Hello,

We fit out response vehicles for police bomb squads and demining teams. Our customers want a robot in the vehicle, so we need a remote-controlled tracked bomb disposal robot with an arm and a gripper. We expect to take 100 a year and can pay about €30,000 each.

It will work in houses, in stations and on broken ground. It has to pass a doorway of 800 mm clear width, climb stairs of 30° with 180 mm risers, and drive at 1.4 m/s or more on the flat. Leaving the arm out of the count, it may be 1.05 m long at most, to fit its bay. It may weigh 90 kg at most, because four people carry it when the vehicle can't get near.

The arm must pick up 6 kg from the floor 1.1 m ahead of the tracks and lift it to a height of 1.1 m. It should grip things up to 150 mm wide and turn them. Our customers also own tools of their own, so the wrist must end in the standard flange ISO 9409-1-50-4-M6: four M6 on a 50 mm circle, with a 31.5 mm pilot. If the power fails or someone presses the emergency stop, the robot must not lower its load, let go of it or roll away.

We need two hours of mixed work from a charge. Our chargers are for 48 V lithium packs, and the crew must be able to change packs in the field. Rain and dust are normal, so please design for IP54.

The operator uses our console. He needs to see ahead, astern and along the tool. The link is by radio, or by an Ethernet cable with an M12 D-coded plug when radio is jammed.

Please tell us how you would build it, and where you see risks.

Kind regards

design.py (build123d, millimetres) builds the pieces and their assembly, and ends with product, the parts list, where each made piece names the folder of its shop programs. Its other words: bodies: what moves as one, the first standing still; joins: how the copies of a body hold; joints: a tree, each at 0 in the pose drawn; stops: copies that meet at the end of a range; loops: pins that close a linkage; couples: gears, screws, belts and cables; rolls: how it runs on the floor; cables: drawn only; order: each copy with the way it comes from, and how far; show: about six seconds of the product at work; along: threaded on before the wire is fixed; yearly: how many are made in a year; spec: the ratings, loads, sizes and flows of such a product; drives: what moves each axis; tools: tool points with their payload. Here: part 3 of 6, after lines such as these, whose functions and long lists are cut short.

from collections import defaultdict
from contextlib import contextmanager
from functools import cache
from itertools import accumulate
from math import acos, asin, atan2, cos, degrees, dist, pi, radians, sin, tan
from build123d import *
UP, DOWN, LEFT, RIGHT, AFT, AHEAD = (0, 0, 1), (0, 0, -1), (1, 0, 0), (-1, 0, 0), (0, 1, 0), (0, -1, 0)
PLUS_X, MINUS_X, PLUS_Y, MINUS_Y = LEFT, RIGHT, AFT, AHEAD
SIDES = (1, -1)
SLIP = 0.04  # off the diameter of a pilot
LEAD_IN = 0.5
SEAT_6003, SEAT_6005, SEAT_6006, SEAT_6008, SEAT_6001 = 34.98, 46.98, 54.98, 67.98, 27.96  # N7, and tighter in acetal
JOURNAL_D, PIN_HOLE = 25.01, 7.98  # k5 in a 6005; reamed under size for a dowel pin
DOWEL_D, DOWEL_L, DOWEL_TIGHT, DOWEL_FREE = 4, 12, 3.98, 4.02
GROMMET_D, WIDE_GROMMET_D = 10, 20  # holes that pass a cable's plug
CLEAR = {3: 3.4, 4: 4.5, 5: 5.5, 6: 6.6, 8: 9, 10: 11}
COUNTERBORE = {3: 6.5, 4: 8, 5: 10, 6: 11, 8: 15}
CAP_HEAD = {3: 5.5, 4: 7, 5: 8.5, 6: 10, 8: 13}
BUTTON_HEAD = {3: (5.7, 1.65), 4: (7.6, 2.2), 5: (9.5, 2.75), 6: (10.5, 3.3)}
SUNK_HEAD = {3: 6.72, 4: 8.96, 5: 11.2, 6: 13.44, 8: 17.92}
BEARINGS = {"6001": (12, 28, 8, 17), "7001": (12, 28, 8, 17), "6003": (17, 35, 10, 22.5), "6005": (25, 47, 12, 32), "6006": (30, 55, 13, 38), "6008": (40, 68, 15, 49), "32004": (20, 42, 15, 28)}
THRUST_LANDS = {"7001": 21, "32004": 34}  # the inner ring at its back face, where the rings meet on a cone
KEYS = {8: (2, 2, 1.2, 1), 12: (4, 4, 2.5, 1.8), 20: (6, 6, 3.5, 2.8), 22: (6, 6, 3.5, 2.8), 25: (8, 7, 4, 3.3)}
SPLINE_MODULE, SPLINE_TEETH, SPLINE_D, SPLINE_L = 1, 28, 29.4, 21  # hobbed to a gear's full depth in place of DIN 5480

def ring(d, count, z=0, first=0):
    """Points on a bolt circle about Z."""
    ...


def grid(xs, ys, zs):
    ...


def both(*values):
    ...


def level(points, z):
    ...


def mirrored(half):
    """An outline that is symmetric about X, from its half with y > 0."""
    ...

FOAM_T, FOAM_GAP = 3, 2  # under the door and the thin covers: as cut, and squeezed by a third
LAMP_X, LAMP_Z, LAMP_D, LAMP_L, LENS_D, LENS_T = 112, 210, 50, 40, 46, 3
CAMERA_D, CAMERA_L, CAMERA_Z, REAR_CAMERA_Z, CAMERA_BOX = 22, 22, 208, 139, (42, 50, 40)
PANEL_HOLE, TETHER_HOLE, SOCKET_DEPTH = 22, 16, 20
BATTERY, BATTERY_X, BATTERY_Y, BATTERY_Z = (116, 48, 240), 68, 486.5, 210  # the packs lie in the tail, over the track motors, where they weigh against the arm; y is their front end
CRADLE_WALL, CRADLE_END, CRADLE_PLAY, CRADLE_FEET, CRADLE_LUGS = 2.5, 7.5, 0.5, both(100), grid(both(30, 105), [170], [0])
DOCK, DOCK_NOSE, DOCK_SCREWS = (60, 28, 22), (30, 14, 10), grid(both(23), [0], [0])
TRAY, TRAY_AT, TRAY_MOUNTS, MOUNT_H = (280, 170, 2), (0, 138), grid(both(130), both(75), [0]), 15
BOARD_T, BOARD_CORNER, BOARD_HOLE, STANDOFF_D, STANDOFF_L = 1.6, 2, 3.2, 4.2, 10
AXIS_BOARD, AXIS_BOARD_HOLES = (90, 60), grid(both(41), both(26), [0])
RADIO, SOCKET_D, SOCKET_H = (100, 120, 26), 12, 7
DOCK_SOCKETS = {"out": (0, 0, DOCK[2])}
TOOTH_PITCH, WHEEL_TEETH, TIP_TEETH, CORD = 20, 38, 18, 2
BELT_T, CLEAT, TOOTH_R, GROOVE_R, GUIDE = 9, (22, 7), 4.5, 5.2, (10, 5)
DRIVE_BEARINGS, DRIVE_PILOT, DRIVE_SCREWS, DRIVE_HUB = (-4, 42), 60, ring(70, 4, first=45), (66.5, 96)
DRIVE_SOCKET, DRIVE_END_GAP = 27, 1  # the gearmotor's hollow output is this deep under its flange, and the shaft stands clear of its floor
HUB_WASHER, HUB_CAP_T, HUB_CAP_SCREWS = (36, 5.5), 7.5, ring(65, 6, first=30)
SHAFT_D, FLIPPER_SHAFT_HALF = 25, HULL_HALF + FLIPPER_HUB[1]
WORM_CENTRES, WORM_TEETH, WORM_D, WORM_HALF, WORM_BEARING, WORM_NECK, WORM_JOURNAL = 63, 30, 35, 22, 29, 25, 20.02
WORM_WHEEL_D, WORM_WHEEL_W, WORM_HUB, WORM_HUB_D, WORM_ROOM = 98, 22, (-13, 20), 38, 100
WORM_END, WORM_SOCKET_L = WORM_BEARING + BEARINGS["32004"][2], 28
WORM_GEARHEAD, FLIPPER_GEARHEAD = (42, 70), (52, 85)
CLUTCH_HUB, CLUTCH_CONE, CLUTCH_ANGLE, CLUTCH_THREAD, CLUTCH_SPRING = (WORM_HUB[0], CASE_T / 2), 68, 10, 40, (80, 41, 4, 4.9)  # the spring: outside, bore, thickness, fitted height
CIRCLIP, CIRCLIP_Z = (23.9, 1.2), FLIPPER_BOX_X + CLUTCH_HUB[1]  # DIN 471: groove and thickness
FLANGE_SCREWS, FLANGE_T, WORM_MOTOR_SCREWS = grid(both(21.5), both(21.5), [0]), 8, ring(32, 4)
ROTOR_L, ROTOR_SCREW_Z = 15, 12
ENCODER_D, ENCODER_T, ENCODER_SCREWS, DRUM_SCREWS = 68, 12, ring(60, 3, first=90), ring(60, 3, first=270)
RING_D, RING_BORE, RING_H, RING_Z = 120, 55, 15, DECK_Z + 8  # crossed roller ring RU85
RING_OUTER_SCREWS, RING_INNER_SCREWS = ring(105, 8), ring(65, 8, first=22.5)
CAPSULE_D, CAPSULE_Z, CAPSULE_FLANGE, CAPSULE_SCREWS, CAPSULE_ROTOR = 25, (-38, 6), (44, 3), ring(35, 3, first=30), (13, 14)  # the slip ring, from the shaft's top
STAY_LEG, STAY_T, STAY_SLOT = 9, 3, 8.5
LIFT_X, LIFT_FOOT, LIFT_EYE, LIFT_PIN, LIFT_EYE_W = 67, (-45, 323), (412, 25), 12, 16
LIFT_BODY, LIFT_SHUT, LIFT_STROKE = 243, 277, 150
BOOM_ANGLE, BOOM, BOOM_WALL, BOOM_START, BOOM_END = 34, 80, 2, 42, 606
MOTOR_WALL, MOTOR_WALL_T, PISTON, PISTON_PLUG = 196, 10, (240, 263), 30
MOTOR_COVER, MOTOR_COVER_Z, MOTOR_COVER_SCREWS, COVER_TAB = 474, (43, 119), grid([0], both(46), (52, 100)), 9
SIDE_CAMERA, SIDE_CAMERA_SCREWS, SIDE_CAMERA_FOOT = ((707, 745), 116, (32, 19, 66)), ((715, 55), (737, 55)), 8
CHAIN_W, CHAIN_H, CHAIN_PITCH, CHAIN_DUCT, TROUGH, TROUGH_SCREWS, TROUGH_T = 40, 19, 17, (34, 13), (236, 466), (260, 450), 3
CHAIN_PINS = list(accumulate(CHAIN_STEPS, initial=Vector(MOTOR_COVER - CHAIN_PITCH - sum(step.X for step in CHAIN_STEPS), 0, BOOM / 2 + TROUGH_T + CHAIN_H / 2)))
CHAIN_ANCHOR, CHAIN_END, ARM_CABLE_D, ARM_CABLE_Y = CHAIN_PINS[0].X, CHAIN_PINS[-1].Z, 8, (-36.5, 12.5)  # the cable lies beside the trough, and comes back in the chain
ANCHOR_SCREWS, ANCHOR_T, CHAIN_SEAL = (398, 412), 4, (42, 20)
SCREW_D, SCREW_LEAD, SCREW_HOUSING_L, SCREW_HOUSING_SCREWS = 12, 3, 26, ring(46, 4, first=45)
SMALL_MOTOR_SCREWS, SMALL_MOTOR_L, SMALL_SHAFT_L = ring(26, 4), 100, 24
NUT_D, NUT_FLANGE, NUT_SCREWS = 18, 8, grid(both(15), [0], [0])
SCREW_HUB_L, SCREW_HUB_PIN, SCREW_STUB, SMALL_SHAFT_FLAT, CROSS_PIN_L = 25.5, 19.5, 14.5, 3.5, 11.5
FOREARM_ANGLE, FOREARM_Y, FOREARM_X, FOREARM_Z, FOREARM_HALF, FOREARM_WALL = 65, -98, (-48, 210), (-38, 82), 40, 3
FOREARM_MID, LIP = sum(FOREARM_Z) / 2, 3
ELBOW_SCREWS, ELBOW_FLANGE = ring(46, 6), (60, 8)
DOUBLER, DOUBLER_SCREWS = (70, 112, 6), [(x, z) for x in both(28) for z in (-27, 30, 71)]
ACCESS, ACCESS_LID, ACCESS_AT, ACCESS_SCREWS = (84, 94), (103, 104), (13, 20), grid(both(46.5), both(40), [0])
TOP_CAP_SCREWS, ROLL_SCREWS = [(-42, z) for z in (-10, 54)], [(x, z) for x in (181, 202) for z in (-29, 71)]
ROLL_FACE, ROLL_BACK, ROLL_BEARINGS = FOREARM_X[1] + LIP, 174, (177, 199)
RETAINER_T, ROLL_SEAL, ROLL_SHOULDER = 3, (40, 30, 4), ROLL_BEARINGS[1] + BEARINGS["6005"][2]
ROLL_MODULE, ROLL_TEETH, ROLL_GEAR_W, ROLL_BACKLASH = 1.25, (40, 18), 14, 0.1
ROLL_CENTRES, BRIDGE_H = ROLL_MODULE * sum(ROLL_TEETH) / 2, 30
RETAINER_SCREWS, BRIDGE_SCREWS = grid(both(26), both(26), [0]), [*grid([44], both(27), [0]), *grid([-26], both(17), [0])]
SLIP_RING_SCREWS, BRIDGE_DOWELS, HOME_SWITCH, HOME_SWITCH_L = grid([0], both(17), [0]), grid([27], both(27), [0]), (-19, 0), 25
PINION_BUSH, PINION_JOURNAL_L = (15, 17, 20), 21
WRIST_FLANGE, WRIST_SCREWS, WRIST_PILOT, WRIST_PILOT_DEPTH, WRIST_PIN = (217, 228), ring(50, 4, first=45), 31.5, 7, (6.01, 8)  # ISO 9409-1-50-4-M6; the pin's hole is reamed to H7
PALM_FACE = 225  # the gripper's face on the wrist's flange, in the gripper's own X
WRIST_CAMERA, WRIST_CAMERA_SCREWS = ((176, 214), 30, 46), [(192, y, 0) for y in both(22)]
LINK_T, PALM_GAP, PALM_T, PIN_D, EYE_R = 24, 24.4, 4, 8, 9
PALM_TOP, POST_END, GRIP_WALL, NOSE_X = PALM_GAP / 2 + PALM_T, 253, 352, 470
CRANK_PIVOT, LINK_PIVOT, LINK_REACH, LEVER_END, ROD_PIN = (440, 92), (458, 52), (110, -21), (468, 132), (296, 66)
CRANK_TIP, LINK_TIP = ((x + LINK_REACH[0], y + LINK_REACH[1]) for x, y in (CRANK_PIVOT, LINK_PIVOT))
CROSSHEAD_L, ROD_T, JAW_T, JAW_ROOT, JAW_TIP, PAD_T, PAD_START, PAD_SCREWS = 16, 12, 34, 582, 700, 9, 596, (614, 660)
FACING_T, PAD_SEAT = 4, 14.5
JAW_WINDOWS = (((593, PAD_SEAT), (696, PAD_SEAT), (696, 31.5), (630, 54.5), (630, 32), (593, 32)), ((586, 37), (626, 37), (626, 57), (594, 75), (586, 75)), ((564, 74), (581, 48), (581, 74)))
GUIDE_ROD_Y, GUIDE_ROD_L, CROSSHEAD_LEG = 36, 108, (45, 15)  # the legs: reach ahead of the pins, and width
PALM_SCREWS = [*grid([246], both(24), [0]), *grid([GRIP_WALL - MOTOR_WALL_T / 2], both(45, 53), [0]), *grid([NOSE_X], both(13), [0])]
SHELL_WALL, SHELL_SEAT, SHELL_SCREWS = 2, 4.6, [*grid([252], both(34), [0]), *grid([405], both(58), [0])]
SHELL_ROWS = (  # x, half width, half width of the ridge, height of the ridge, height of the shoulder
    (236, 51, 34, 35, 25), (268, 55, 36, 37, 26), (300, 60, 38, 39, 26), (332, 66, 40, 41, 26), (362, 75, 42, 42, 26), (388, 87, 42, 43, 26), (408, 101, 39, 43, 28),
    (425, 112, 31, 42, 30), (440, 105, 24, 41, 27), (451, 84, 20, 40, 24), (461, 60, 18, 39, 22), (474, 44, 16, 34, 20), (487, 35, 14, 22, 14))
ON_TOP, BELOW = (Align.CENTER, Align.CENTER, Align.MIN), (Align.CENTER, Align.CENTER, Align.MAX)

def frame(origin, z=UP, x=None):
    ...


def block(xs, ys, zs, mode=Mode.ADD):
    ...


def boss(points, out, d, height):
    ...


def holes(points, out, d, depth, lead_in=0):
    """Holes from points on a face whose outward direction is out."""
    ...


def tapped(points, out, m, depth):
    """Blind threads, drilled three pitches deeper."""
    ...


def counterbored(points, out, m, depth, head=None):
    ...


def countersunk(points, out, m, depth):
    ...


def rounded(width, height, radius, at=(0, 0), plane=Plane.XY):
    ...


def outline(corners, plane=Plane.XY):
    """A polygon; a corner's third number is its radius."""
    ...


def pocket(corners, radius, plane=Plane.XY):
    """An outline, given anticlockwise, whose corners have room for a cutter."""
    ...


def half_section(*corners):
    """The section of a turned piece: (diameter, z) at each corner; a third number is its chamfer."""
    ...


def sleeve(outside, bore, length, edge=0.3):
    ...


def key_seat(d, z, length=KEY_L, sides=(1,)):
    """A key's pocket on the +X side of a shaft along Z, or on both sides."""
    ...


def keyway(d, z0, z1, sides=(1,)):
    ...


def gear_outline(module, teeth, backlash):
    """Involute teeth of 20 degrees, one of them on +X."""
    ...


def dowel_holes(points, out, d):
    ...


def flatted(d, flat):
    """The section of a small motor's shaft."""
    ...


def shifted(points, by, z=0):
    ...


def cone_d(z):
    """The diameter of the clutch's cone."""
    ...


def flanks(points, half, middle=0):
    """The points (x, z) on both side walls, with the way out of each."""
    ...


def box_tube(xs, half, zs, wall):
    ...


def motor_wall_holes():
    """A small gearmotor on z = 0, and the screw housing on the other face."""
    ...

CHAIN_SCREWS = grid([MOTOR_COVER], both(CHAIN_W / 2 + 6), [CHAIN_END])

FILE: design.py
def make_side_camera_arm():
    """z is the boom's z, and y = 0 lies on the head's lid."""
    (x0, x1), reach, (root, low, top) = SIDE_CAMERA
    middle = (x0 + x1) / 2
    with BuildPart() as part:
        extrude(outline([(0, root), (reach, low, 2), (reach, top, 5), (0, top)], Plane.YZ.offset(x0)), x1 - x0)
        for xs, zs in (((x0, x0 + 0.8), (0, top)), ((x1 - 0.8, x1), (0, top)), ((x0, x1), (top - 0.8, top))):  # the seam of the end block
            block(xs, (reach - 8, reach - 6.5), zs, Mode.SUBTRACT)
        block((middle - 4, middle + 4), (reach - 8, reach), (top - 7, top), Mode.SUBTRACT)
        block((x0 + 2.5, x1 - 2.5), (SIDE_CAMERA_FOOT, reach - 34), (0, top - 2.5), Mode.SUBTRACT)
        holes([(x0, 12, 44)], MINUS_X, 6, 2.5)
        holes([(middle, reach - 18, low)], DOWN, CAMERA_D + 0.3, CAMERA_L + 8)
        block((middle - 5, middle + 5), (reach - 40, reach - 13), (low + CAMERA_L + 8, top - 2.5), Mode.SUBTRACT)
        holes([(x, 0, z) for x, z in SIDE_CAMERA_SCREWS], MINUS_Y, CLEAR[4], SIDE_CAMERA_FOOT)
        holes([(x, reach, z) for x, z in SIDE_CAMERA_SCREWS], PLUS_Y, 9.6, reach - SIDE_CAMERA_FOOT)
    return part.part


# ---------------------------------------------------------------- forearm

WRIST_CAMERA_CABLE = (183, 0, FOREARM_Z[1])
FOREARM_CABLE = (-22, 0, FOREARM_Z[0])  # near the tail, where the cable's way changes least as the elbow turns
FOREARM_DRAIN = (168, 0, FOREARM_Z[0])


def on_access(points, y):
    return [(ACCESS_AT[0] + p[0], y, ACCESS_AT[1] + p[1]) for p in points]


def make_forearm_tube():
    with BuildPart() as part:
        box_tube(FOREARM_X, FOREARM_HALF, FOREARM_Z, FOREARM_WALL)
        for points, out in flanks([*TOP_CAP_SCREWS, *ROLL_SCREWS], FOREARM_HALF):
            countersunk(points, out, 4, FOREARM_WALL)
        countersunk(*flanks(DOUBLER_SCREWS, FOREARM_HALF)[0], 4, FOREARM_WALL)
        holes([(0, FOREARM_HALF, 0)], PLUS_Y, 30, FOREARM_WALL, LEAD_IN)
        holes([(p[0], FOREARM_HALF, p[1]) for p in ELBOW_SCREWS], PLUS_Y, CLEAR[6], FOREARM_WALL)
        extrude(rounded(*ACCESS, 7, ACCESS_AT, Plane.XZ.offset(FOREARM_HALF)), -FOREARM_WALL, mode=Mode.SUBTRACT)
        holes(on_access(ACCESS_SCREWS, -FOREARM_HALF), MINUS_Y, 3, FOREARM_WALL)
        holes(level(WRIST_CAMERA_SCREWS, FOREARM_Z[1]), UP, CLEAR[4], FOREARM_WALL)
        holes([WRIST_CAMERA_CABLE], UP, GROMMET_D, FOREARM_WALL)
        holes([FOREARM_CABLE], DOWN, WIDE_GROMMET_D, FOREARM_WALL)
        holes([FOREARM_DRAIN], DOWN, 5, FOREARM_WALL)
    return part.part


def make_elbow_doubler():
    """It stiffens the wall that the elbow's flange bears on; y is the forearm's z."""
    with BuildPart() as part:
        extrude(rounded(*DOUBLER[:2], 6, (0, FOREARM_MID)), DOUBLER[2])
        extrude(rounded(38, 34, 9, (0, 52)), DOUBLER[2], mode=Mode.SUBTRACT)
        holes([(0, 0, 0)], DOWN, 30, DOUBLER[2])
        holes(ELBOW_SCREWS, DOWN, CLEAR[6], DOUBLER[2])
        holes(level(DOUBLER_SCREWS, 0), DOWN, 4, DOUBLER[2])
    return part.part


def forearm_plug(x_lip, x_end):
    """A lip of the tube's size beyond x_lip, and a plug in the tube as far as x_end."""
    way, (z0, z1) = 1 if x_end > x_lip else -1, FOREARM_Z
    block((x_lip, x_lip - way * LIP), both(FOREARM_HALF), FOREARM_Z)
    extrude(rounded(2 * (FOREARM_HALF - FOREARM_WALL) - 0.2, z1 - z0 - 2 * FOREARM_WALL - 0.2, 3, (0, FOREARM_MID), Plane.YZ.offset(x_lip)), x_end - x_lip)


def make_forearm_cap():
    with BuildPart() as part:
        forearm_plug(FOREARM_X[0], FOREARM_X[0] + 11)
        extrude(rounded(46, 104, 9, (0, FOREARM_MID), Plane.YZ.offset(FOREARM_X[0])), 11, mode=Mode.SUBTRACT)
        for points, out in flanks(TOP_CAP_SCREWS, FOREARM_HALF - FOREARM_WALL - 0.1):
            tapped(points, out, 4, 10)
    return part.part


def make_access_cover():
    with BuildPart() as part:
        extrude(rounded(*ACCESS_LID, 5), 2)
        holes(ACCESS_SCREWS, DOWN, CLEAR[3], 2)
        holes([(y, x, 0) for x, y, _ in AXIS_BOARD_HOLES], DOWN, STANDOFF_D, 2)
    return part.part


def make_access_gasket():
    with BuildPart() as part:
        extrude(rounded(*ACCESS_LID, 5), FOAM_T)
        extrude(rounded(*ACCESS, 7), FOAM_T, mode=Mode.SUBTRACT)
        holes(ACCESS_SCREWS, DOWN, CLEAR[3], FOAM_T)
    return part.part


def on_roll(points, x):
    """A pattern about the roll axis: its x is the forearm's z, its y the forearm's -y."""
    return [(x, -p[1], p[0]) for p in points]


def make_roll_housing():
    with BuildPart() as part:
        forearm_plug(FOREARM_X[1], ROLL_BACK)
        holes([(ROLL_FACE, 0, 0)], PLUS_X, SEAT_6005, ROLL_FACE - ROLL_BEARINGS[0], LEAD_IN)
        holes([(ROLL_FACE, 0, 0)], PLUS_X, 40, ROLL_FACE)
        back, depth = Plane.YZ.offset(ROLL_BACK), FOREARM_X[1] - ROLL_BACK - 2
        half = [(12, 48), (12, 25), (22, 25), (22, 49), (33, 49), (33, 66), (17, 66), (17, 90)]
        extrude(pocket([*half, *((-y, z) for y, z in reversed(half))], 4.5, back), depth, mode=Mode.SUBTRACT)
        for width, height, at in ((25, 42, (FOREARM_HALF, 0)), (25, 42, (-FOREARM_HALF, 0)), (24, 21, (0, FOREARM_Z[0]))):
            extrude(rounded(width, height, 7, at, back), depth, mode=Mode.SUBTRACT)
        holes(on_roll([(ROLL_CENTRES, 0)], ROLL_BACK), MINUS_X, PINION_BUSH[1], FOREARM_X[1] - ROLL_BACK - 6, LEAD_IN)
        dowel_holes(on_roll(BRIDGE_DOWELS, ROLL_BACK), MINUS_X, DOWEL_TIGHT)
        tapped(on_roll(RETAINER_SCREWS, ROLL_FACE), PLUS_X, 3, 7)
        tapped(on_roll(BRIDGE_SCREWS, ROLL_BACK), MINUS_X, 4, 11)
        tapped(level(WRIST_CAMERA_SCREWS, FOREARM_Z[1] - FOREARM_WALL - 0.1), UP, 4, 10)
        for points, out in flanks(ROLL_SCREWS, FOREARM_HALF - FOREARM_WALL - 0.1):
            tapped(points, out, 4, 10)
    return part.part


def make_roll_retainer():
    """z = 0 lies on the housing; the spigot holds the outer bearing in, and centres the seal."""
    spigot = ROLL_FACE - ROLL_SHOULDER
    with BuildPart() as part:
        extrude(rounded(62, 62, 5), RETAINER_T)
        boss([(0, 0, 0)], DOWN, SEAT_6005 - SLIP, spigot)
        holes([(0, 0, RETAINER_T)], UP, ROLL_SEAL[0], ROLL_SEAL[2], LEAD_IN)
        holes([(0, 0, RETAINER_T)], UP, ROLL_SEAL[0] - 2, RETAINER_T + spigot)
        holes(RETAINER_SCREWS, DOWN, CLEAR[3], RETAINER_T)
    return part.part


def make_roll_shaft():
    """z is the forearm's x."""
    (back, face), gear = WRIST_FLANGE, ROLL_BEARINGS[0]
    thread = ROLL_BACK - ROLL_GEAR_W - 1
    with BuildPart() as part:
        revolve(half_section((9, thread - 8), (20, thread - 8, 0.8), (20, thread - 1.5), (18.4, thread - 1.5), (18.4, thread + 0.5), (20 - 0.02, thread + 0.5), (20 - 0.02, gear + 0.5), (SHAFT_D, gear + 0.5, LEAD_IN),
                             (SHAFT_D, ROLL_SHOULDER), (ROLL_SEAL[1], ROLL_SHOULDER, 0.3), (ROLL_SEAL[1], back), (63, back, LEAD_IN), (63, face, LEAD_IN), (WRIST_PILOT, face, LEAD_IN), (WRIST_PILOT, face - WRIST_PILOT_DEPTH), (9, face - WRIST_PILOT_DEPTH)), Axis.Z)
        key_seat(20, gear - 8.5, 14)
        holes(level(WRIST_SCREWS, face), UP, 6, face - back)
        holes(ring(50, 1, face), UP, *WRIST_PIN)  # for the locating pin of a customer's tool
    return part.part


def make_roll_spacer():
    return sleeve(31, SHAFT_D + 0.1, ROLL_BEARINGS[1] - ROLL_BEARINGS[0] - 12)


def make_roll_gear():
    with BuildPart() as part:
        extrude(gear_outline(ROLL_MODULE, ROLL_TEETH[0], ROLL_BACKLASH), ROLL_GEAR_W)
        boss([(0, 0, 0)], UP, 31, ROLL_GEAR_W + 4)
        holes([(0, 0, ROLL_GEAR_W + 4)], UP, 20, ROLL_GEAR_W + 4, 0.3)
        keyway(20, 0, ROLL_GEAR_W + 4)
        holes([(*HOME_SWITCH, 0)], DOWN, 4, 3)  # the mark that the home switch sees
    return part.part

def make_roll_pinion():
    with BuildPart() as part:
        extrude(Rot(0, 0, 180 / ROLL_TEETH[1]) * gear_outline(ROLL_MODULE, ROLL_TEETH[1], ROLL_BACKLASH), ROLL_GEAR_W)
        boss([(0, 0, 0)], DOWN, 18, 8)
        end, journal = ROLL_GEAR_W + PINION_JOURNAL_L, PINION_BUSH[0]
        revolve(half_section((10.5, ROLL_GEAR_W), (journal, ROLL_GEAR_W), (journal, end, LEAD_IN), (10.5, end)), Axis.Z)  # it runs in a bush, which takes the teeth's force off the motor
        holes([(0, 0, -8)], DOWN, 8, ROLL_GEAR_W + 8, 0.3)
        keyway(8, -8, ROLL_GEAR_W)
        holes([(9, 0, -4)], PLUS_X, 4, 9)
    return part.part


def make_roll_bridge():
    """z = 0 is the motor's face, and x the forearm's z."""
    with BuildPart() as part:
        extrude(outline(mirrored([(55, 34, 6), (16, 34, 12), (-33, 22, 6)])), 6)
        for s in SIDES:
            extrude(rounded(30, 12, 5, (36, s * BRIDGE_SCREWS[0][1])), BRIDGE_H)
        boss(BRIDGE_SCREWS[2:], UP, 9, BRIDGE_H)
        holes([(ROLL_CENTRES, 0, 0)], DOWN, 18, 6, LEAD_IN)
        holes(shifted(SMALL_MOTOR_SCREWS, (ROLL_CENTRES, 0)), DOWN, CLEAR[3], 6)
        holes([(0, 0, 0)], DOWN, 14, 6)
        holes(SLIP_RING_SCREWS, DOWN, 3, 6)
        holes(BRIDGE_SCREWS, DOWN, CLEAR[4], BRIDGE_H)
        holes([(*HOME_SWITCH, 0)], DOWN, 4.1, 6)
        dowel_holes(level(BRIDGE_DOWELS, BRIDGE_H), UP, DOWEL_FREE)
    return part.part


def make_wrist_camera_housing():
    """z = 0 lies on the forearm."""
    (x0, x1), half, height = WRIST_CAMERA
    with BuildPart() as part:
        block((x0, x1), both(half), (0, height))
        extrude(rounded(2 * half - 6, height - 11, 4, (0, height / 2 + 2), Plane.YZ.offset(x1)), -5, mode=Mode.SUBTRACT)
        holes([(x1 - 5, 0, height / 2 + 1)], PLUS_X, CAMERA_D + 0.1, CAMERA_L, LEAD_IN)
        holes([(x1 - 5, 0, height / 2 + 1)], PLUS_X, 12, 30)
        holes(level([WRIST_CAMERA_CABLE], 0), DOWN, 9, height / 2 + 1, 1.2)
        counterbored(level(WRIST_CAMERA_SCREWS, height), UP, 4, height, 22)
        holes([(x1 - 16, 0, height)], UP, 4, height / 2)
    return part.part


# ---------------------------------------------------------------- gripper


def make_palm_root():
    face = PALM_FACE
    with BuildPart() as part:
        extrude(rounded(88, 62, 12, plane=Plane.YZ.offset(face)), 8)
        boss([(face, 0, 0)], MINUS_X, WRIST_PILOT - SLIP, 3)
        for s in SIDES:
            block((face + 8, POST_END), (s * 18, s * 44), both(PALM_GAP / 2))
        holes([(face - 3, 0, 0)], MINUS_X, 22, 11)
        holes(on_roll(WRIST_SCREWS, face), MINUS_X, CLEAR[6], 8)
        holes(level(PALM_SCREWS[:2], PALM_GAP / 2), UP, 4, PALM_GAP)
        holes(grid([POST_END], both(GUIDE_ROD_Y), [0]), PLUS_X, PIN_D + 0.02, 13, LEAD_IN)
    return part.part


def make_palm_plate():
    with BuildPart() as part:
        edge = [(241, 43, 3), (300, 50, 30), (362, 62, 60), (CRANK_PIVOT[0] - 4, CRANK_PIVOT[1] + 15, 12), (CRANK_PIVOT[0] + 12, CRANK_PIVOT[1] + 3, 8), (LINK_PIVOT[0] + 10, LINK_PIVOT[1] + 5, 12), (NOSE_X + 9, 22, 6)]
        extrude(outline(mirrored(edge)), PALM_T)
        extrude(outline(mirrored([(272, 21, 8), (308, 29.5, 20), (GRIP_WALL + 3, 29.5, 4), (GRIP_WALL + 22, 19, 10), (NOSE_X - 8, 19, 4)])), PALM_T, mode=Mode.SUBTRACT)
        for s in SIDES:
            extrude(outline([(382, s * 31, 6.5), (446, s * 31, 6.5), (432, s * 82, 6.5), (412, s * 50, 6.5), (382, s * 50, 6.5)]), PALM_T, mode=Mode.SUBTRACT)
        extrude(rounded(24, 14, 4, (241, 0)), PALM_T, mode=Mode.SUBTRACT)
        holes(PALM_SCREWS, DOWN, CLEAR[4], PALM_T)
        holes(SHELL_SCREWS, DOWN, 3, PALM_T)
        holes([(x, s * y, 0) for x, y in (CRANK_PIVOT, LINK_PIVOT) for s in SIDES], DOWN, PIN_HOLE, PALM_T)
    return part.part


def make_grip_wall():
    """z = 0 is the motor's face, and x runs across the palm."""
    with BuildPart() as part:
        with BuildSketch() as sketch:
            Circle(28.5)
            Rectangle(116, PALM_GAP)
            blended(sketch, 4.5)
        extrude(amount=MOTOR_WALL_T)
        motor_wall_holes()
        holes([(p[1], PALM_GAP / 2, MOTOR_WALL_T / 2) for p in PALM_SCREWS[2:6]], PLUS_Y, 4, PALM_GAP)
        holes(grid(both(GUIDE_ROD_Y), [0], [0]), DOWN, PIN_HOLE, MOTOR_WALL_T)
    return part.part


def make_nose_block():
    with BuildPart() as part:
        extrude(rounded(14, 44, 3, (NOSE_X, 0)), PALM_GAP / 2, both=True)
        holes(level(PALM_SCREWS[6:], PALM_GAP / 2), UP, 4, PALM_GAP)
    return part.part


def make_crosshead():
    """x = 0 is the line of its pins. Its legs run on two rods, so that a load on one jaw doesn't bend the screw."""
    half, (reach, leg) = CROSSHEAD_L / 2, CROSSHEAD_LEG
    with BuildPart() as part:
        with BuildSketch() as sketch:
            SlotCenterToCenter(2 * ROD_PIN[1], CROSSHEAD_L, rotation=90)
            with Locations(*grid([reach / 2], both(GUIDE_ROD_Y), [0])):
                Rectangle(reach, leg)
            blended(sketch, 5)
        extrude(amount=LINK_T / 2, both=True)
        for s in SIDES:
            block(both(half), (s * (ROD_PIN[1] - 11), s * (ROD_PIN[1] + half)), both(ROD_T / 2 + 0.2), Mode.SUBTRACT)
        holes([(half, 0, 0)], PLUS_X, NUT_D, CROSSHEAD_L, LEAD_IN)
        holes([(half, p[0], 0) for p in NUT_SCREWS], PLUS_X, 4, CROSSHEAD_L)
        holes(grid([reach], both(GUIDE_ROD_Y), [0]), PLUS_X, PIN_D + 2, reach + half, 0.3)
        holes(grid([0], both(ROD_PIN[1]), [LINK_T / 2]), UP, PIN_HOLE, LINK_T)
    return part.part


def bar(start, end, width):
    with Locations(((start[0] + end[0]) / 2, (start[1] + end[1]) / 2)):
        Rectangle(dist(start, end), width, rotation=degrees(atan2(end[1] - start[1], end[0] - start[0])))


def blended(sketch, radius):
    """Rounds the inside corners of an outline."""
    face = sketch.face()
    inside = [v for v in face.outer_wire().vertices() if sum(face.is_inside(Vector(v) + Vector(0.2 * cos(k * pi / 8), 0.2 * sin(k * pi / 8))) for k in range(16)) > 9]
    fillet(inside, radius)


def make_pull_rod():
    """From the crosshead's pin at the origin."""
    end = (LEVER_END[0] - ROD_PIN[0], LEVER_END[1] - ROD_PIN[1])
    with BuildPart() as part:
        with BuildSketch() as sketch:
            add(outline([(1, -5), (40, 22, 60), (136, 67, 30), (end[0], end[1] - 5), (end[0] + 1, end[1] + 5), (136, 79, 40), (36, 32, 70), (-3, 4)]))
            with Locations((0, 0), end):
                Circle(EYE_R - 1)
            blended(sketch, 5)
        extrude(amount=ROD_T / 2, both=True)
        holes([(0, 0, ROD_T / 2), (*end, ROD_T / 2)], UP, PIN_D + 2, ROD_T, 0.3)
    return part.part


def make_crank_link():
    """From its pivot on the palm at the origin."""
    lever = (LEVER_END[0] - CRANK_PIVOT[0], LEVER_END[1] - CRANK_PIVOT[1])
    with BuildPart() as part:
        with BuildSketch() as sketch:
            bar((0, 0), LINK_REACH, 9)
            Polygon((0, 0), (36, -5), (lever[0] + 4, lever[1] - 4), (lever[0] - 5, lever[1] + 3), (-5, 4), align=None)
            with Locations((0, 0), LINK_REACH, lever):
                Circle(EYE_R)
            blended(sketch, 5)
        extrude(amount=LINK_T / 2, both=True)
        block((-20, 60), (lever[1] - 14, lever[1] + EYE_R), both(ROD_T / 2 + 0.2), Mode.SUBTRACT)
        holes([(0, 0, LINK_T / 2), (*LINK_REACH, LINK_T / 2)], UP, PIN_D + 2, LINK_T, 0.3)
        holes([(*lever, LINK_T / 2)], UP, PIN_HOLE, LINK_T)
    return part.part


LINK_L, LINK_ANGLE = dist((0, 0), LINK_REACH), degrees(atan2(LINK_REACH[1], LINK_REACH[0]))


def make_inner_link():
    """Along X from its pivot on the palm."""
    with BuildPart() as part:
        with BuildSketch() as sketch:
            add(outline([(0, -4), (LINK_L, -4), (LINK_L, 4), (LINK_L - 18, 20, 6), (10, 20, 6), (0, 4)]))
            with Locations((0, 0), (LINK_L, 0)):
                Circle(EYE_R)
            blended(sketch, 5)
            with Locations((LINK_L / 2 - 3, 8)):
                SlotOverall(LINK_L - 32, 16, mode=Mode.SUBTRACT)
        extrude(amount=LINK_T / 2, both=True)
        holes([(0, 0, LINK_T / 2), (LINK_L, 0, LINK_T / 2)], UP, PIN_D + 2, LINK_T, 0.3)
    return part.part


def make_jaw():
    (x1, y1), (x2, y2), half = CRANK_TIP, LINK_TIP, JAW_T / 2
    with BuildPart() as part:
        extrude(outline([(x1 - 10, y1 - 10, 9), (x1 - 10, y1 + 10, 9), (594, 79, 12), (634, 57, 40), (JAW_TIP, 34, 2), (JAW_TIP, PAD_T), (PAD_START, PAD_T), (x2 + 12, y2 - 10, 8), (x2 - 10, y2 - 10, 9),
                         (x2 - 10, y2 + 10, 9), (x2 + 6, y2 + 12, 5), (x1 + 12, y1 - 10, 5)]), half, both=True)
        for window in JAW_WINDOWS:
            extrude(pocket(window, 4.5), half, both=True, mode=Mode.SUBTRACT)
        block((x1 - 10, JAW_ROOT), (0, 90), both(PALM_GAP / 2), Mode.SUBTRACT)
        holes([(x1, y1, half), (x2, y2, half)], UP, PIN_HOLE, JAW_T, 0.3)
        holes(grid(PAD_SCREWS, [PAD_T], [0]), MINUS_Y, CLEAR[4], 10)
        holes(grid(PAD_SCREWS, [90], [0]), PLUS_Y, 8, 70)
    return part.part


def make_jaw_pad():
    with BuildPart() as part:
        block((PAD_START, JAW_TIP), (FACING_T, PAD_T), both(JAW_T / 2))
        holes(grid(PAD_SCREWS, [PAD_T], [0]), PLUS_Y, 4, PAD_T)
    return part.part


def shell_body(wall, floor):
    sections, widest = [], max(SHELL_ROWS, key=lambda row: row[1])[0]
    for x, w, r, h, k in SHELL_ROWS:
        x -= wall * (x > widest) + bool(wall) * (x == SHELL_ROWS[0][0])
        w, r, h, k = w - 1.2 * wall, r - 0.4 * wall, h - wall, k - wall
        half = [(w, floor), (w - 1.5, 0.5 * k), (w - 3 - 0.2 * (w - r), k), ((w + r) / 2 - 3, k + 0.45 * (h - k)), (r, h - 2), (r / 2, h)]
        points = [Vector(x, y, z) for y, z in [*half, *((-y, z) for y, z in reversed(half))]]
        sections.append(Wire([Edge.make_spline(points, parameters=list(range(12))), Edge.make_line(points[-1], points[0])]))
    return Solid.make_loft(sections)


def make_gripper_shell():
    with BuildPart() as room:
        add(shell_body(SHELL_WALL, -1))
        holes(level(SHELL_SCREWS, PALM_TOP), DOWN, 11, 30)
    with BuildPart() as part:
        add(shell_body(0, 0.25))
        add(room.part, mode=Mode.SUBTRACT)
        block((414, 500), both(130), (-1, PALM_TOP + 0.4), Mode.SUBTRACT)
        block((POST_END - 3, ROD_PIN[0] + 16), both(130), (-1, LINK_T / 2 + 0.6), Mode.SUBTRACT)
        holes(level(SHELL_SCREWS, PALM_TOP), DOWN, CLEAR[3], 5)
        holes(level(SHELL_SCREWS, PALM_TOP + SHELL_SEAT), DOWN, COUNTERBORE[3], 30)
    return part.part


# ---------------------------------------------------------------- bought parts


@cache
def screw(kind, m, length):
    tip = [(0, -length), (m, -length, 0.12 * m)]
    button_d, button_h = BUTTON_HEAD.get(m, (0, 0))
    head, top, key = {
        "Cap": ([(m, 0), (CAP_HEAD[m], 0), (CAP_HEAD[m], m, 0.1 * m)], m, 0.8 * m),
        "Button": ([(m, 0), (button_d, 0), (button_d, 0.15 * button_h), (0.8 * button_d, 0.65 * button_h), (0.5 * button_d, button_h)], button_h, 0.64 * m),
        "Sunk": ([(m, (m - SUNK_HEAD[m]) / 2), (SUNK_HEAD[m], 0)], 0, 0.64 * m),
        "Set": ([(m, 0)], 0, 0.5 * m)}[kind]
    with BuildPart() as part:
        revolve(half_section(*tip, *head, (0, top)), Axis.Z)
        with BuildSketch(Plane.XY.offset(top)):
            RegularPolygon(key / 2, 6, major_radius=False)
        extrude(amount=-0.42 * m, mode=Mode.SUBTRACT)
    return part.part


def jack_screw(length):
    """ISO 4017 M6, threaded to its head."""
    with BuildPart() as part:
        revolve(half_section((0, -length), (6, -length, 0.7), (6, 0), (0, 0)), Axis.Z)
        with BuildSketch():
            RegularPolygon(5, 6, major_radius=False)
        extrude(amount=4)
    return part.part


def turned(*corners):
    with BuildPart() as part:
        revolve(half_section(*corners), Axis.Z)
    return part.part


def outer_ring(size):
    _, outside, width, land = BEARINGS[size]
    return turned((THRUST_LANDS.get(size, land) + 0.2, 0, 0.3), (outside, 0, 0.3), (outside, width, 0.3), (land + 0.2, width, 0.3))


def inner_ring(size):
    bore, _, width, land = BEARINGS[size]
    return turned((bore, 0, 0.3), (THRUST_LANDS.get(size, land), 0, 0.3), (land, width, 0.3), (bore, width, 0.3))


def parallel_key(d, length, square_end=False):
    """It lies as on a shaft along Z."""
    width, height, deep, _ = KEYS[d]
    with BuildPart() as part:
        with BuildSketch(Plane.YZ.offset(d / 2 - deep)):
            SlotOverall(length, width, rotation=90)
            if square_end:
                Rectangle(width, length / 2, align=(Align.CENTER, Align.MIN))
        extrude(amount=height)
    return part.part


def pin(d, length):
    return turned((0, 0), (d, 0, 0.08 * d), (d, length, 0.08 * d), (0, length))


def grommet(hole, bore):
    return turned((bore, -4), (hole + 0.2, -4, 0.5), (hole + 0.2, 0), (hole + 3, 0), (hole + 3, 1.5, 0.5), (bore, 1.5))


def end_cover(bore, width):
    return turned((0, width - 2), (bore - 5, width - 2), (bore - 5, 0), (bore + 0.2, 0, 0.5), (bore + 0.2, width), (0, width))


def jaw_facing():
    with BuildPart() as part:
        block((PAD_START, JAW_TIP), (0, FACING_T), both(JAW_T / 2))
        for x in range(PAD_START + 6, JAW_TIP - 3, 8):
            block((x - 2, x + 2), (0, FACING_T / 2), both(JAW_T / 2), Mode.SUBTRACT)
    return part.part


def worm():
    half = [(WORM_JOURNAL, WORM_END, LEAD_IN), (WORM_JOURNAL, WORM_BEARING), (WORM_NECK, WORM_BEARING), (WORM_NECK, WORM_HALF), (WORM_D, WORM_HALF, 2)]
    with BuildPart() as part:
        revolve(half_section((0, WORM_END), *half, *((d, -z, *edge) for d, z, *edge in reversed(half)), (0, -WORM_END)), Axis.Z)
        holes([(0, 0, WORM_END)], UP, 12, WORM_SOCKET_L + 4, 0.3)
        keyway(12, WORM_END - WORM_SOCKET_L, WORM_END)
        holes([(0, 0, WORM_END - WORM_SOCKET_L)], UP, 17, 4)  # the slotting tool's run-out
    return part.part


def worm_wheel(coned=False):
    """With a splined hub, or with a taper bore for the clutch."""
    half, (low, high) = WORM_WHEEL_W / 2, WORM_HUB
    web = [(74, half), (74, 3.5), (WORM_HUB_D, 3.5), (WORM_HUB_D, high), (26, high), (26, low), (WORM_HUB_D, low, 3), (WORM_HUB_D, -3.5), (74, -3.5), (74, -half)]
    with BuildPart() as part:
        with BuildSketch(Plane.XZ):
            add(Plane.XZ.to_local_coords(half_section((WORM_WHEEL_D, -half), (WORM_WHEEL_D, half), *([(cone_d(half), half), (cone_d(-half), -half)] if coned else web))))
            with Locations((WORM_CENTRES, 0)):
                Circle(WORM_D / 2 + 0.2, mode=Mode.SUBTRACT)
        revolve(axis=Axis.Z)
        if not coned:
            extrude(gear_outline(SPLINE_MODULE, SPLINE_TEETH, -0.02), high, both=True, mode=Mode.SUBTRACT)
    return part.part


def disc_spring():
    outside, bore, thick, height = CLUTCH_SPRING
    return turned((outside, 0), (outside, thick), (bore, height), (bore, height - thick))


def lock_nut(bore, outside, thick):
    with BuildPart() as part:
        revolve(half_section((bore, 0), (outside, 0, 1.5), (outside, thick, 0.5), (bore, thick)), Axis.Z)
        with PolarLocations(outside / 2, 4):
            Box(4, 5, 2 * thick, mode=Mode.SUBTRACT)
    return part.part


def circlip():
    with BuildPart() as part:
        with BuildSketch():
            Circle(CIRCLIP[0] / 2 + 3)
            with Locations((-CIRCLIP[0] / 2 - 2.2, 0)):
                RectangleRounded(4.4, 12, 2)
            Circle(CIRCLIP[0] / 2, mode=Mode.SUBTRACT)
            Rectangle(CIRCLIP[0], 2, align=(Align.MAX, Align.CENTER), mode=Mode.SUBTRACT)
        extrude(amount=CIRCLIP[1])
        holes(grid([-CIRCLIP[0] / 2 - 2.2], both(3.6), [0]), DOWN, 2, CIRCLIP[1])
    return part.part


def shoulder_screw(length):
    """ISO 7379 with a 12 shoulder and M10."""
    with BuildPart() as part:
        revolve(half_section((0, -length - 16), (10, -length - 16, 1), (10, -length), (LIFT_PIN - 0.03, -length), (LIFT_PIN - 0.03, 0), (18, 0), (18, 9, 1), (0, 9)), Axis.Z)
        with BuildSketch(Plane.XY.offset(9)):
            RegularPolygon(3, 6, major_radius=False)
        extrude(amount=-5, mode=Mode.SUBTRACT)
    return part.part


def along_track(r1, r2, span, s):
    """The place at s along the cord from the front of the first wheel: on the inside of the belt, with y outward."""
    slant = asin((r1 - r2) / span)
    arc, run = (r1 + CORD) * (pi / 2 - slant), span * cos(slant)
    half = arc + run + (r2 + CORD) * (pi / 2 - slant) + 2 * slant * (r1 + CORD)
    arc += 2 * slant * (r1 + CORD)
    side, s = (1, s) if s <= half else (-1, 2 * half - s)
    if s <= arc:
        a, centre, r, on = pi - s / (r1 + CORD), 0, r1, 0
    elif s <= arc + run:
        a, centre, r, on = pi / 2 - slant, 0, r1, s - arc
    else:
        a, centre, r, on = (half - s) / (r2 + CORD), span, r2, 0
    return Location((centre + r * cos(a) + on * sin(a), side * (r * sin(a) - on * cos(a))), side * degrees(a) - 90)


def belt_line(r1, r2, span):
    a = acos((r1 - r2) / span)
    with BuildSketch() as sketch:
        with BuildLine():
            front = ThreePointArc((r1 * cos(a), r1 * sin(a)), (-r1, 0), (r1 * cos(a), -r1 * sin(a)))
            rear = ThreePointArc((span + r2 * cos(a), -r2 * sin(a)), (span + r2, 0), (span + r2 * cos(a), r2 * sin(a)))
            Line(front @ 1, rear @ 0)
            Line(rear @ 1, front @ 0)
        make_face()
    return sketch.sketch


def track(r1, r2, span, width, teeth, first, cleat):
    spots = [along_track(r1, r2, span, first + k * TOOTH_PITCH) for k in range(teeth)]
    with BuildPart() as part:
        with BuildSketch():
            add(belt_line(r1 + BELT_T, r2 + BELT_T, span))
            add(belt_line(r1, r2, span), mode=Mode.SUBTRACT)
            with Locations(*spots), Locations((0, -0.5)):
                Circle(TOOTH_R)
            with Locations(*spots[::2]):
                Polygon((-CLEAT[0] / 2 - 2, BELT_T - 2), (CLEAT[0] / 2 + 2, BELT_T - 2), (CLEAT[0] / 2 - 1, BELT_T + cleat), (1 - CLEAT[0] / 2, BELT_T + cleat), align=None)
        extrude(amount=width / 2, both=True)
        with BuildSketch():
            add(belt_line(r1 + 1, r2 + 1, span))
            add(belt_line(r1 - GUIDE[1], r2 - GUIDE[1], span), mode=Mode.SUBTRACT)
        extrude(amount=GUIDE[0] / 2, both=True)
    return part.part


TRACK_MOTOR_SOCKET, SMALL_MOTOR_SOCKET = (-42, 0, -121), (19, 0, -92)
WORM_MOTOR_SOCKET, FLIPPER_MOTOR_SOCKET = ((d / 2 + 6, 0, -length - 73) for d, length in (WORM_GEARHEAD, FLIPPER_GEARHEAD))


def track_gearmotor():
    with BuildPart() as part:
        revolve(half_section((40, 3.5), (SEAT_6005 - SLIP, 3.5, LEAD_IN), (SEAT_6005 - SLIP, 0), (80, 0, 1), (80, -66), (90, -66, 2), (90, -108, 2), (62, -108), (62, -134, 2), (0, -134),
                             (0, -31), (40.2, -31), (40.2, 0.1 - DRIVE_SOCKET), (34.2, 0.1 - DRIVE_SOCKET), (34.2, 0), (40, 0)), Axis.Z)
        holes(DRIVE_SCREWS, UP, 6, 16)
        boss([TRACK_MOTOR_SOCKET], PLUS_X, 18, 14)
    return part.part


def track_output():
    """The planet carrier, which the gearhead holds endwise."""
    with BuildPart() as part:
        revolve(half_section((20, 3, LEAD_IN), (34, 3), (34, -DRIVE_SOCKET), (40, -DRIVE_SOCKET), (40, -30.9), (0, -30.9), (0, -DRIVE_SOCKET), (20, -DRIVE_SOCKET)), Axis.Z)
        keyway(20, -DRIVE_SOCKET, 3)
    return part.part


def worm_gearmotor(gearhead, socket):
    d, gear = gearhead
    with BuildPart() as part:
        revolve(half_section((12.1, 3), (22 - SLIP, 3, 0.3), (22 - SLIP, 0), (d, 0, 1), (d, -gear, 1), (d - 4, -gear), (d - 4, -gear - 50), (d, -gear - 50, 1), (d, -gear - 85, 2), (0, -gear - 85),
                             (0, -15), (12.1, -15)), Axis.Z)
        holes(WORM_MOTOR_SCREWS, UP, 4, 9)
        boss([socket], MINUS_X, 13, 9)
    return part.part


def worm_motor_shaft():
    with BuildPart() as part:
        revolve(half_section((0, -15), (12 - 0.02, -15), (12 - 0.02, 41, LEAD_IN), (0, 41)), Axis.Z)
        block((3.5, 7.5), both(2), (15, 40))
    return part.part


def small_gearmotor():
    with BuildPart() as part:
        revolve(half_section((8.1, 2), (18 - SLIP, 2, 0.3), (18 - SLIP, 0), (32, 0, LEAD_IN), (32, -40, LEAD_IN), (30, -40), (30, -84), (32, -84), (32, -SMALL_MOTOR_L, 1.5), (0, -SMALL_MOTOR_L), (0, -12), (8.1, -12)), Axis.Z)
        holes(SMALL_MOTOR_SCREWS, UP, 3, 8)
        boss([SMALL_MOTOR_SOCKET], MINUS_X, 9, 6)
    return part.part


def small_motor_shaft(keyed=False):
    """With a flat, or with its key."""
    with BuildPart() as part:
        revolve(half_section((0, -12), (8 - 0.02, -12), (8 - 0.02, SMALL_SHAFT_L, LEAD_IN), (0, SMALL_SHAFT_L)), Axis.Z)
        if keyed:
            block((2.8, 4.8), both(1), (7, SMALL_SHAFT_L - 1))
        else:
            block((SMALL_SHAFT_FLAT - 0.02, 5), both(4), (6, SMALL_SHAFT_L), Mode.SUBTRACT)
    return part.part


def lead_screw(end):
    """Rolled stock whose end is turned below the root, with a flat and a cross hole; z = 0 is the back of its hub."""
    with BuildPart() as part:
        revolve(half_section((0, SCREW_HUB_L), (SCREW_D - 0.1, SCREW_HUB_L), (SCREW_D - 0.1, end, 1), (0, end)), Axis.Z)
        extrude(Pos(0, 0, SCREW_STUB) * flatted(8 - 0.02, SMALL_SHAFT_FLAT - 0.02), SCREW_HUB_L - SCREW_STUB)
        holes([(0, 4, SCREW_HUB_PIN)], PLUS_Y, 2.98, 8)
    return part.part


def lead_nut():
    with BuildPart() as part:
        extrude(rounded(42, 21, 9), NUT_FLANGE)
        boss([(0, 0, 0)], DOWN, NUT_D - SLIP, 16)
        holes([(0, 0, NUT_FLANGE)], UP, SCREW_D, NUT_FLANGE + 16)
        counterbored(level(NUT_SCREWS, NUT_FLANGE), UP, 4, NUT_FLANGE, 4.2)
    return part.part


def encoder_stator():
    with BuildPart() as part:
        revolve(half_section((33, 0), (ENCODER_D, 0, LEAD_IN), (ENCODER_D, ENCODER_T, LEAD_IN), (33, ENCODER_T)), Axis.Z)
        holes([*ENCODER_SCREWS, *DRUM_SCREWS], DOWN, CLEAR[3], ENCODER_T)
    return part.part


def encoder_rotor():
    with BuildPart() as part:
        add(sleeve(32, SHAFT_D + SLIP, ROTOR_L))
        holes([(16, 0, ROTOR_SCREW_Z)], PLUS_X, 3, 16)
    return part.part


def roller_ring_outer():
    with BuildPart() as part:
        add(sleeve(RING_D, 86, RING_H, 0.6))
        counterbored(level(RING_OUTER_SCREWS, RING_H), UP, 5, RING_H)
    return part.part


def roller_ring_inner():
    with BuildPart() as part:
        add(sleeve(85.8, RING_BORE, RING_H, 0.6))
        holes(RING_INNER_SCREWS, DOWN, 5, RING_H)
    return part.part


def capsule():
    """The turret's slip ring: its case turns with the shaft."""
    (low, high), (flange, thick), bore = CAPSULE_Z, CAPSULE_FLANGE, CAPSULE_ROTOR[0] + 0.1
    with BuildPart() as part:
        revolve(half_section((bore, low), (CAPSULE_D, low, LEAD_IN), (CAPSULE_D, 0), (flange, 0), (flange, thick), (CAPSULE_D, thick), (CAPSULE_D, high, LEAD_IN), (0, high), (0, low + 10), (bore, low + 10)), Axis.Z)
        holes(CAPSULE_SCREWS, DOWN, CLEAR[3], thick)
    return part.part


def capsule_rotor():
    (d, length), low = CAPSULE_ROTOR, CAPSULE_Z[0]
    with BuildPart() as part:
        boss([(0, 0, low - length)], UP, d, length + 10)
        block((0, d / 2 + 1), both(STAY_SLOT / 2 - 0.15), (low - length, low - 2))
    return part.part


def lift_eye(x):
    boss([(x, -7.7, 0)], PLUS_Y, 24, 15.4)


def lift_body():
    """Along X from its foot."""
    with BuildPart() as part:
        lift_eye(0)
        block((0, 17), both(7.7), both(10))
        extrude(rounded(40, 84, 16, (0, 22), Plane.YZ.offset(17)), 44)
        fillet(part.faces().filter_by(Plane.YZ).sort_by(Axis.X)[0].outer_wire().edges(), 6)
        extrude(rounded(36, 42, 7, (0, 1), Plane.YZ.offset(61)), LIFT_BODY - 61)
        for s in SIDES:
            for z in (-7, 9):
                block((64, LIFT_BODY - 8), (s * 16.8, s * 19), (z - 2, z + 2), Mode.SUBTRACT)
        boss([(61, 0, 42)], PLUS_X, 38, 98)
        block((61, 159), both(9), (20, 30))
        boss([(LIFT_BODY, y, z) for y in both(12.5) for z in (-14, 16)], PLUS_X, 5.5, 2)
        holes([(0, 8, 0)], PLUS_Y, LIFT_PIN, 16)
        holes([(LIFT_BODY, 0, 0)], PLUS_X, 20.1, 60)
        holes([(LIFT_SHUT - LIFT_ROD + LIFT_STROKE + 10, 0, 0)], PLUS_X, 26.2, LIFT_STROKE + 10)
    return part.part


LIFT_ROD = 235


def lift_rod():
    """Along -X from its eye."""
    with BuildPart() as part:
        boss([(-16, 0, 0)], MINUS_X, 20, LIFT_ROD - 16)
        boss([(-LIFT_ROD, 0, 0)], PLUS_X, 26, 10)
        block((-17, 0), both(7.7), both(6))
        lift_eye(0)
        holes([(0, 8, 0)], PLUS_Y, LIFT_PIN, 16)
    return part.part


def chain_trough():
    top = BOOM / 2
    with BuildPart() as part:
        block(TROUGH, both(CHAIN_W / 2 + 3), (top, top + 7))
        block(TROUGH, both(CHAIN_W / 2 + 0.5), (top + TROUGH_T, top + 7), Mode.SUBTRACT)
        countersunk(grid(TROUGH_SCREWS, [0], [top + TROUGH_T]), UP, 3, TROUGH_T)
        holes(grid(ANCHOR_SCREWS, [0], [top]), DOWN, CLEAR[3], TROUGH_T)
        for x in (TROUGH[0], TROUGH[0] + 110):  # open clips, which the cable is pressed into from above
            block((x, x + 12), (-CHAIN_W / 2 - 2, ARM_CABLE_Y[0] - 6), (top, top + 11))
            holes([(x, ARM_CABLE_Y[0], top + 6)], MINUS_X, ARM_CABLE_D + 0.2, 12)
            block((x, x + 12), (ARM_CABLE_Y[0] - 3.3, ARM_CABLE_Y[0] + 3.3), (top + 6, top + 11), Mode.SUBTRACT)
    return part.part


def chain_links(count, eye=True, stud=True):
    """So many links in line along X: outer cheeks with an eye at x = 0, inner cheeks with a stud at the far end."""
    length, half, duct, cheek = count * CHAIN_PITCH, CHAIN_W / 2, CHAIN_DUCT[0] / 2, CHAIN_PITCH - 0.8
    with BuildPart() as part:
        block((3.5 * eye, length - 3.5 * stud), both(half), both(CHAIN_H / 2))
        for k in range(1, count):
            for s in SIDES:
                block((k * CHAIN_PITCH - 3.5, k * CHAIN_PITCH + 3.5), both(half), (s * cheek / 2, s * CHAIN_H), Mode.SUBTRACT)
        block((0, length), both(duct), both(CHAIN_DUCT[1] / 2), Mode.SUBTRACT)
        for s in SIDES:
            if eye:
                holes([(0, s * (duct + 1.6), 0)], (0, s, 0), cheek + 0.4, 1.8)
                boss([(0, s * half, 0)], (0, -s, 0), cheek, 1.4)
                holes([(0, s * half, 0)], (0, s, 0), 6.1, 3)
            if stud:
                holes([(length, s * half, 0)], (0, s, 0), cheek + 0.4, 1.6)
                boss([(length, s * duct, 0)], (0, s, 0), cheek, 1.4)
                boss([(length, s * duct, 0)], (0, s, 0), 6, 3)
    return part.part


def chain_anchor():
    floor = BOOM / 2 + TROUGH_T
    with BuildPart() as part:
        add(Pos(CHAIN_PINS[0]) * Rot(0, 180, 0) * Pos(-CHAIN_PITCH, 0, 0) * chain_links(1, eye=False))
        block((CHAIN_ANCHOR + 10, ANCHOR_SCREWS[1] + 6), both(6), (floor, floor + ANCHOR_T))
        holes(grid(ANCHOR_SCREWS, [0], [floor]), DOWN, CLEAR[3], ANCHOR_T)
    return part.part


def chain_bracket():
    with BuildPart() as part:
        add(Pos(CHAIN_PINS[-1]) * chain_links(1, stud=False))
        block((MOTOR_COVER - 4, MOTOR_COVER), both(CHAIN_W / 2 + 11), (CHAIN_END - 11, CHAIN_END + 11))
        block((MOTOR_COVER - 4, MOTOR_COVER), both(CHAIN_DUCT[0] / 2), [CHAIN_END + z for z in both(CHAIN_DUCT[1] / 2)], Mode.SUBTRACT)
        holes(CHAIN_SCREWS, PLUS_X, CLEAR[4], 4)
    return part.part


def slip_ring_stator():
    with BuildPart() as part:
        extrude(rounded(22, 42, 10), -3)
        boss([(0, 0, 0)], DOWN, 22, 28)
        holes([(0, 0, 0)], UP, 9, 10)
        holes(SLIP_RING_SCREWS, UP, CLEAR[3], 3)
    return part.part


def boxed_unit(size, screws, sockets, out=UP):
    """A cased unit on z = 0, with tapped feet."""
    with BuildPart() as part:
        extrude(rounded(*size[:2], 3), size[2])
        holes(screws, DOWN, 4, 9)
        boss(sockets.values(), out, SOCKET_D, SOCKET_H)
    return part.part


def battery():
    """z = 0 is its front end, with its socket; the fingers draw it out by the grip in the other end."""
    with BuildPart() as part:
        extrude(rounded(*BATTERY[:2], 5), -BATTERY[2])
        chamfer(part.edges().group_by(Axis.Z)[-1], 2)
        extrude(rounded(DOCK_NOSE[0] + 0.4, DOCK_NOSE[1] + 0.4, 3), -DOCK_NOSE[2] - 0.5, mode=Mode.SUBTRACT)
        block(both(30), (4, 17), (-BATTERY[2], 12 - BATTERY[2]), Mode.SUBTRACT)
        block(both(30), (4, 22), (3 - BATTERY[2], 12 - BATTERY[2]), Mode.SUBTRACT)
    return part.part


def dock():
    with BuildPart() as part:
        add(boxed_unit(DOCK, DOCK_SCREWS, DOCK_SOCKETS))
        extrude(rounded(*DOCK_NOSE[:2], 3), -CRADLE_END - DOCK_NOSE[2])
        chamfer(part.edges().group_by(Axis.Z)[0], 1.5)
    return part.part


def lamp_module():
    height = LAMP_L - LENS_T - 22
    with BuildPart() as part:
        Cylinder(LENS_D / 2 - 2.1, height, align=ON_TOP)
        holes([(0, 0, height), *ring(27, 6, height)], UP, 6, 3, 2.9)
    return part.part


def rubber_mount():
    return turned((4, 0), (15, 0), (15, MOUNT_H), (4, MOUNT_H), (4, MOUNT_H - 6.5), (0, MOUNT_H - 6.5), (0, 6.5), (4, 6.5))


def panel_part(*head):
    """Its head stands on z = 0, with an M22 neck through the panel."""
    return turned((0, -34), (18, -34), (18, -16), (PANEL_HOLE, -16), (PANEL_HOLE, 0), *head)


def panel_socket(neck):
    """With its cap on."""
    return turned((0, -SOCKET_DEPTH), (neck - 4, -SOCKET_DEPTH), (neck - 4, -12), (neck, -12), (neck, 0), (neck + 6, 0), (neck + 6, 3), (neck + 2, 3), (neck + 2, 16, 1.5), (0, 16))


def main_switch():
    with BuildPart() as part:
        add(panel_part((32, 0), (32, 6, 2), (0, 6)))
        extrude(outline([(-15, 6), (30, 6), (30, 10, 2), (-15, 22, 3)], Plane.XZ), 7, both=True)
    return part.part


# ---------------------------------------------------------------- placing, in the order of assembly

PLACES, FRAMES, BODIES, JOINS, ORDER = defaultdict(list), {}, defaultdict(list, hull=[]), [], []
JOINTS, COUPLES, LOOPS, DRIVES, STOPS = [], [], [], [], []
HERE, open_steps = Location(), [ORDER]


def numbers(vector):
    return [round(v, 5) for v in vector]

class Bench:
    """A frame on one body of the robot. Places and ways are given in that frame."""

    def __init__(self, body, place=HERE):
        self.body, self.place = body, place

    def at(self, place=HERE, body=None):
        return Bench(body or self.body, self.place * place)

    def on(self, body):
        return self.at(body=body)

    def point(self, point):
        return numbers((self.place * Pos(*point)).position)

    def way(self, way):
        return numbers((self.place * Pos(*way)).position - self.place.position)

    def run(self, *corners):
        return [(self.body, Vector(self.point(p))) for p in corners]

    def add(self, piece, place=HERE):
        PLACES[piece].append(self.place * place)
        BODIES[self.body].append(name := f"{piece}-{len(PLACES[piece])}")
        FRAMES[name] = self.at(place)
        return name

    def step(self, copies, way, travel=150, **how):
        open_steps[-1].append({"put": copies, **({"from": self.way(way), "travel": travel} if way else {}), **how})

    def put(self, piece, place=HERE, way=UP, travel=150, **how):
        self.step([name := self.add(piece, place)], way, travel, **how)
        return name

    def each(self, piece, points, out, travel=40):
        self.step(names := [self.add(piece, frame(p, out)) for p in points], out, travel)
        return names

    def screws(self, size, points, out):
        kind, thread = size.split()
        return self.each(f"{kind} screw {thread}", points, out, int(thread.split("x")[1]) + 12)

    def unit(self, fixed, moving, body, place, way=UP, travel=150, turn=HERE):
        """Both parts of a bought unit; the second rides on body."""
        names = self.add(fixed, place), self.on(body).add(moving, place * turn)
        self.step(list(names), way, travel)
        return names

    def bearing(self, size, body, z, way, travel=150, turned_over=False):
        """The outer ring on this body and the inner ring on that one, from z upward."""
        place = frame((0, 0, z + BEARINGS[size][2]), DOWN) if turned_over else Pos(0, 0, z)
        return self.unit(f"Bearing {size} outer", f"Bearing {size} inner", body, place, way, travel)

    @contextmanager
    def group(self, name, way, travel=200, **how):
        open_steps.append([])
        yield
        steps = open_steps.pop()
        open_steps[-1].append({"group": name, "steps": steps})
        self.step([f"@{name}"], way, travel, **how)

    def joint(self, name, moves, axis=UP, at=(0, 0, 0), kind="hinge", **more):
        JOINTS.append({"name": name, "type": kind, "on": self.body, "moves": moves, "at": self.point(at), "axis": self.way(axis), **more})

    def loop(self, other, at, axis):
        LOOPS.append({"between": [self.body, other], "at": self.point(at), "axis": self.way(axis)})


def join(first, *others, how="press"):
    JOINS.extend([first, other, how] for other in others)


def seat(rings, housing=None, shaft=None):
    """A bearing's outer ring is pressed into housing, its inner ring onto shaft; a ring without one slides in and is shut in endwise."""
    JOINS.extend([ring_, piece, "press"] for ring_, piece in zip(rings, (housing, shaft)) if piece)


def drive(joint, by, rated, peak, speed, brake=True):
    DRIVES.append({"joint": joint, "by": list(by), "rated": rated, "peak": peak, "speed": speed, "brake": brake})


def fit_keys(shaft, length, z):
    """Two keys, opposite each other."""
    for side in (shaft, shaft.at(Rot(0, 0, 180))):
        side.put(f"Key 8x7x{length}", Pos(0, 0, z), PLUS_X, 15)


def fit_dowels(bench, piece, points, out):
    """Pressed in by half their length."""
    join(piece, *bench.each("Dowel", [tuple(Vector(p) - Vector(out) * DOWEL_L / 2) for p in points], out, 15))


def fit_hub_washer(face):
    """It clamps a hub on the end of its shaft; 20 N m, for 15 kN."""
    face.put("Hub washer", travel=20)
    face.screws("Sunk M8x20", [(0, 0, HUB_WASHER[1])], UP)


def fit_encoder(bench, body, travel=60, clamped=False):
    """The stator on z = 0 of bench; a set screw holds the rotor, unless it is clamped endwise on its shaft."""
    lift = -2 if clamped else 3
    bench.unit("Ring encoder", "Encoder rotor", body, HERE, UP, travel, Pos(0, 0, lift))
    bench.screws("Cap M3x20", level(ENCODER_SCREWS, ENCODER_T), UP)
    if not clamped:
        bench.on(body).screws("Set M3x4", [(SHAFT_D / 2 + 4, 0, lift + ROTOR_SCREW_Z)], PLUS_X)


def along_worm(box):
    return box.at(frame((0, WORM_CENTRES, 0), PLUS_X, MINUS_Y))
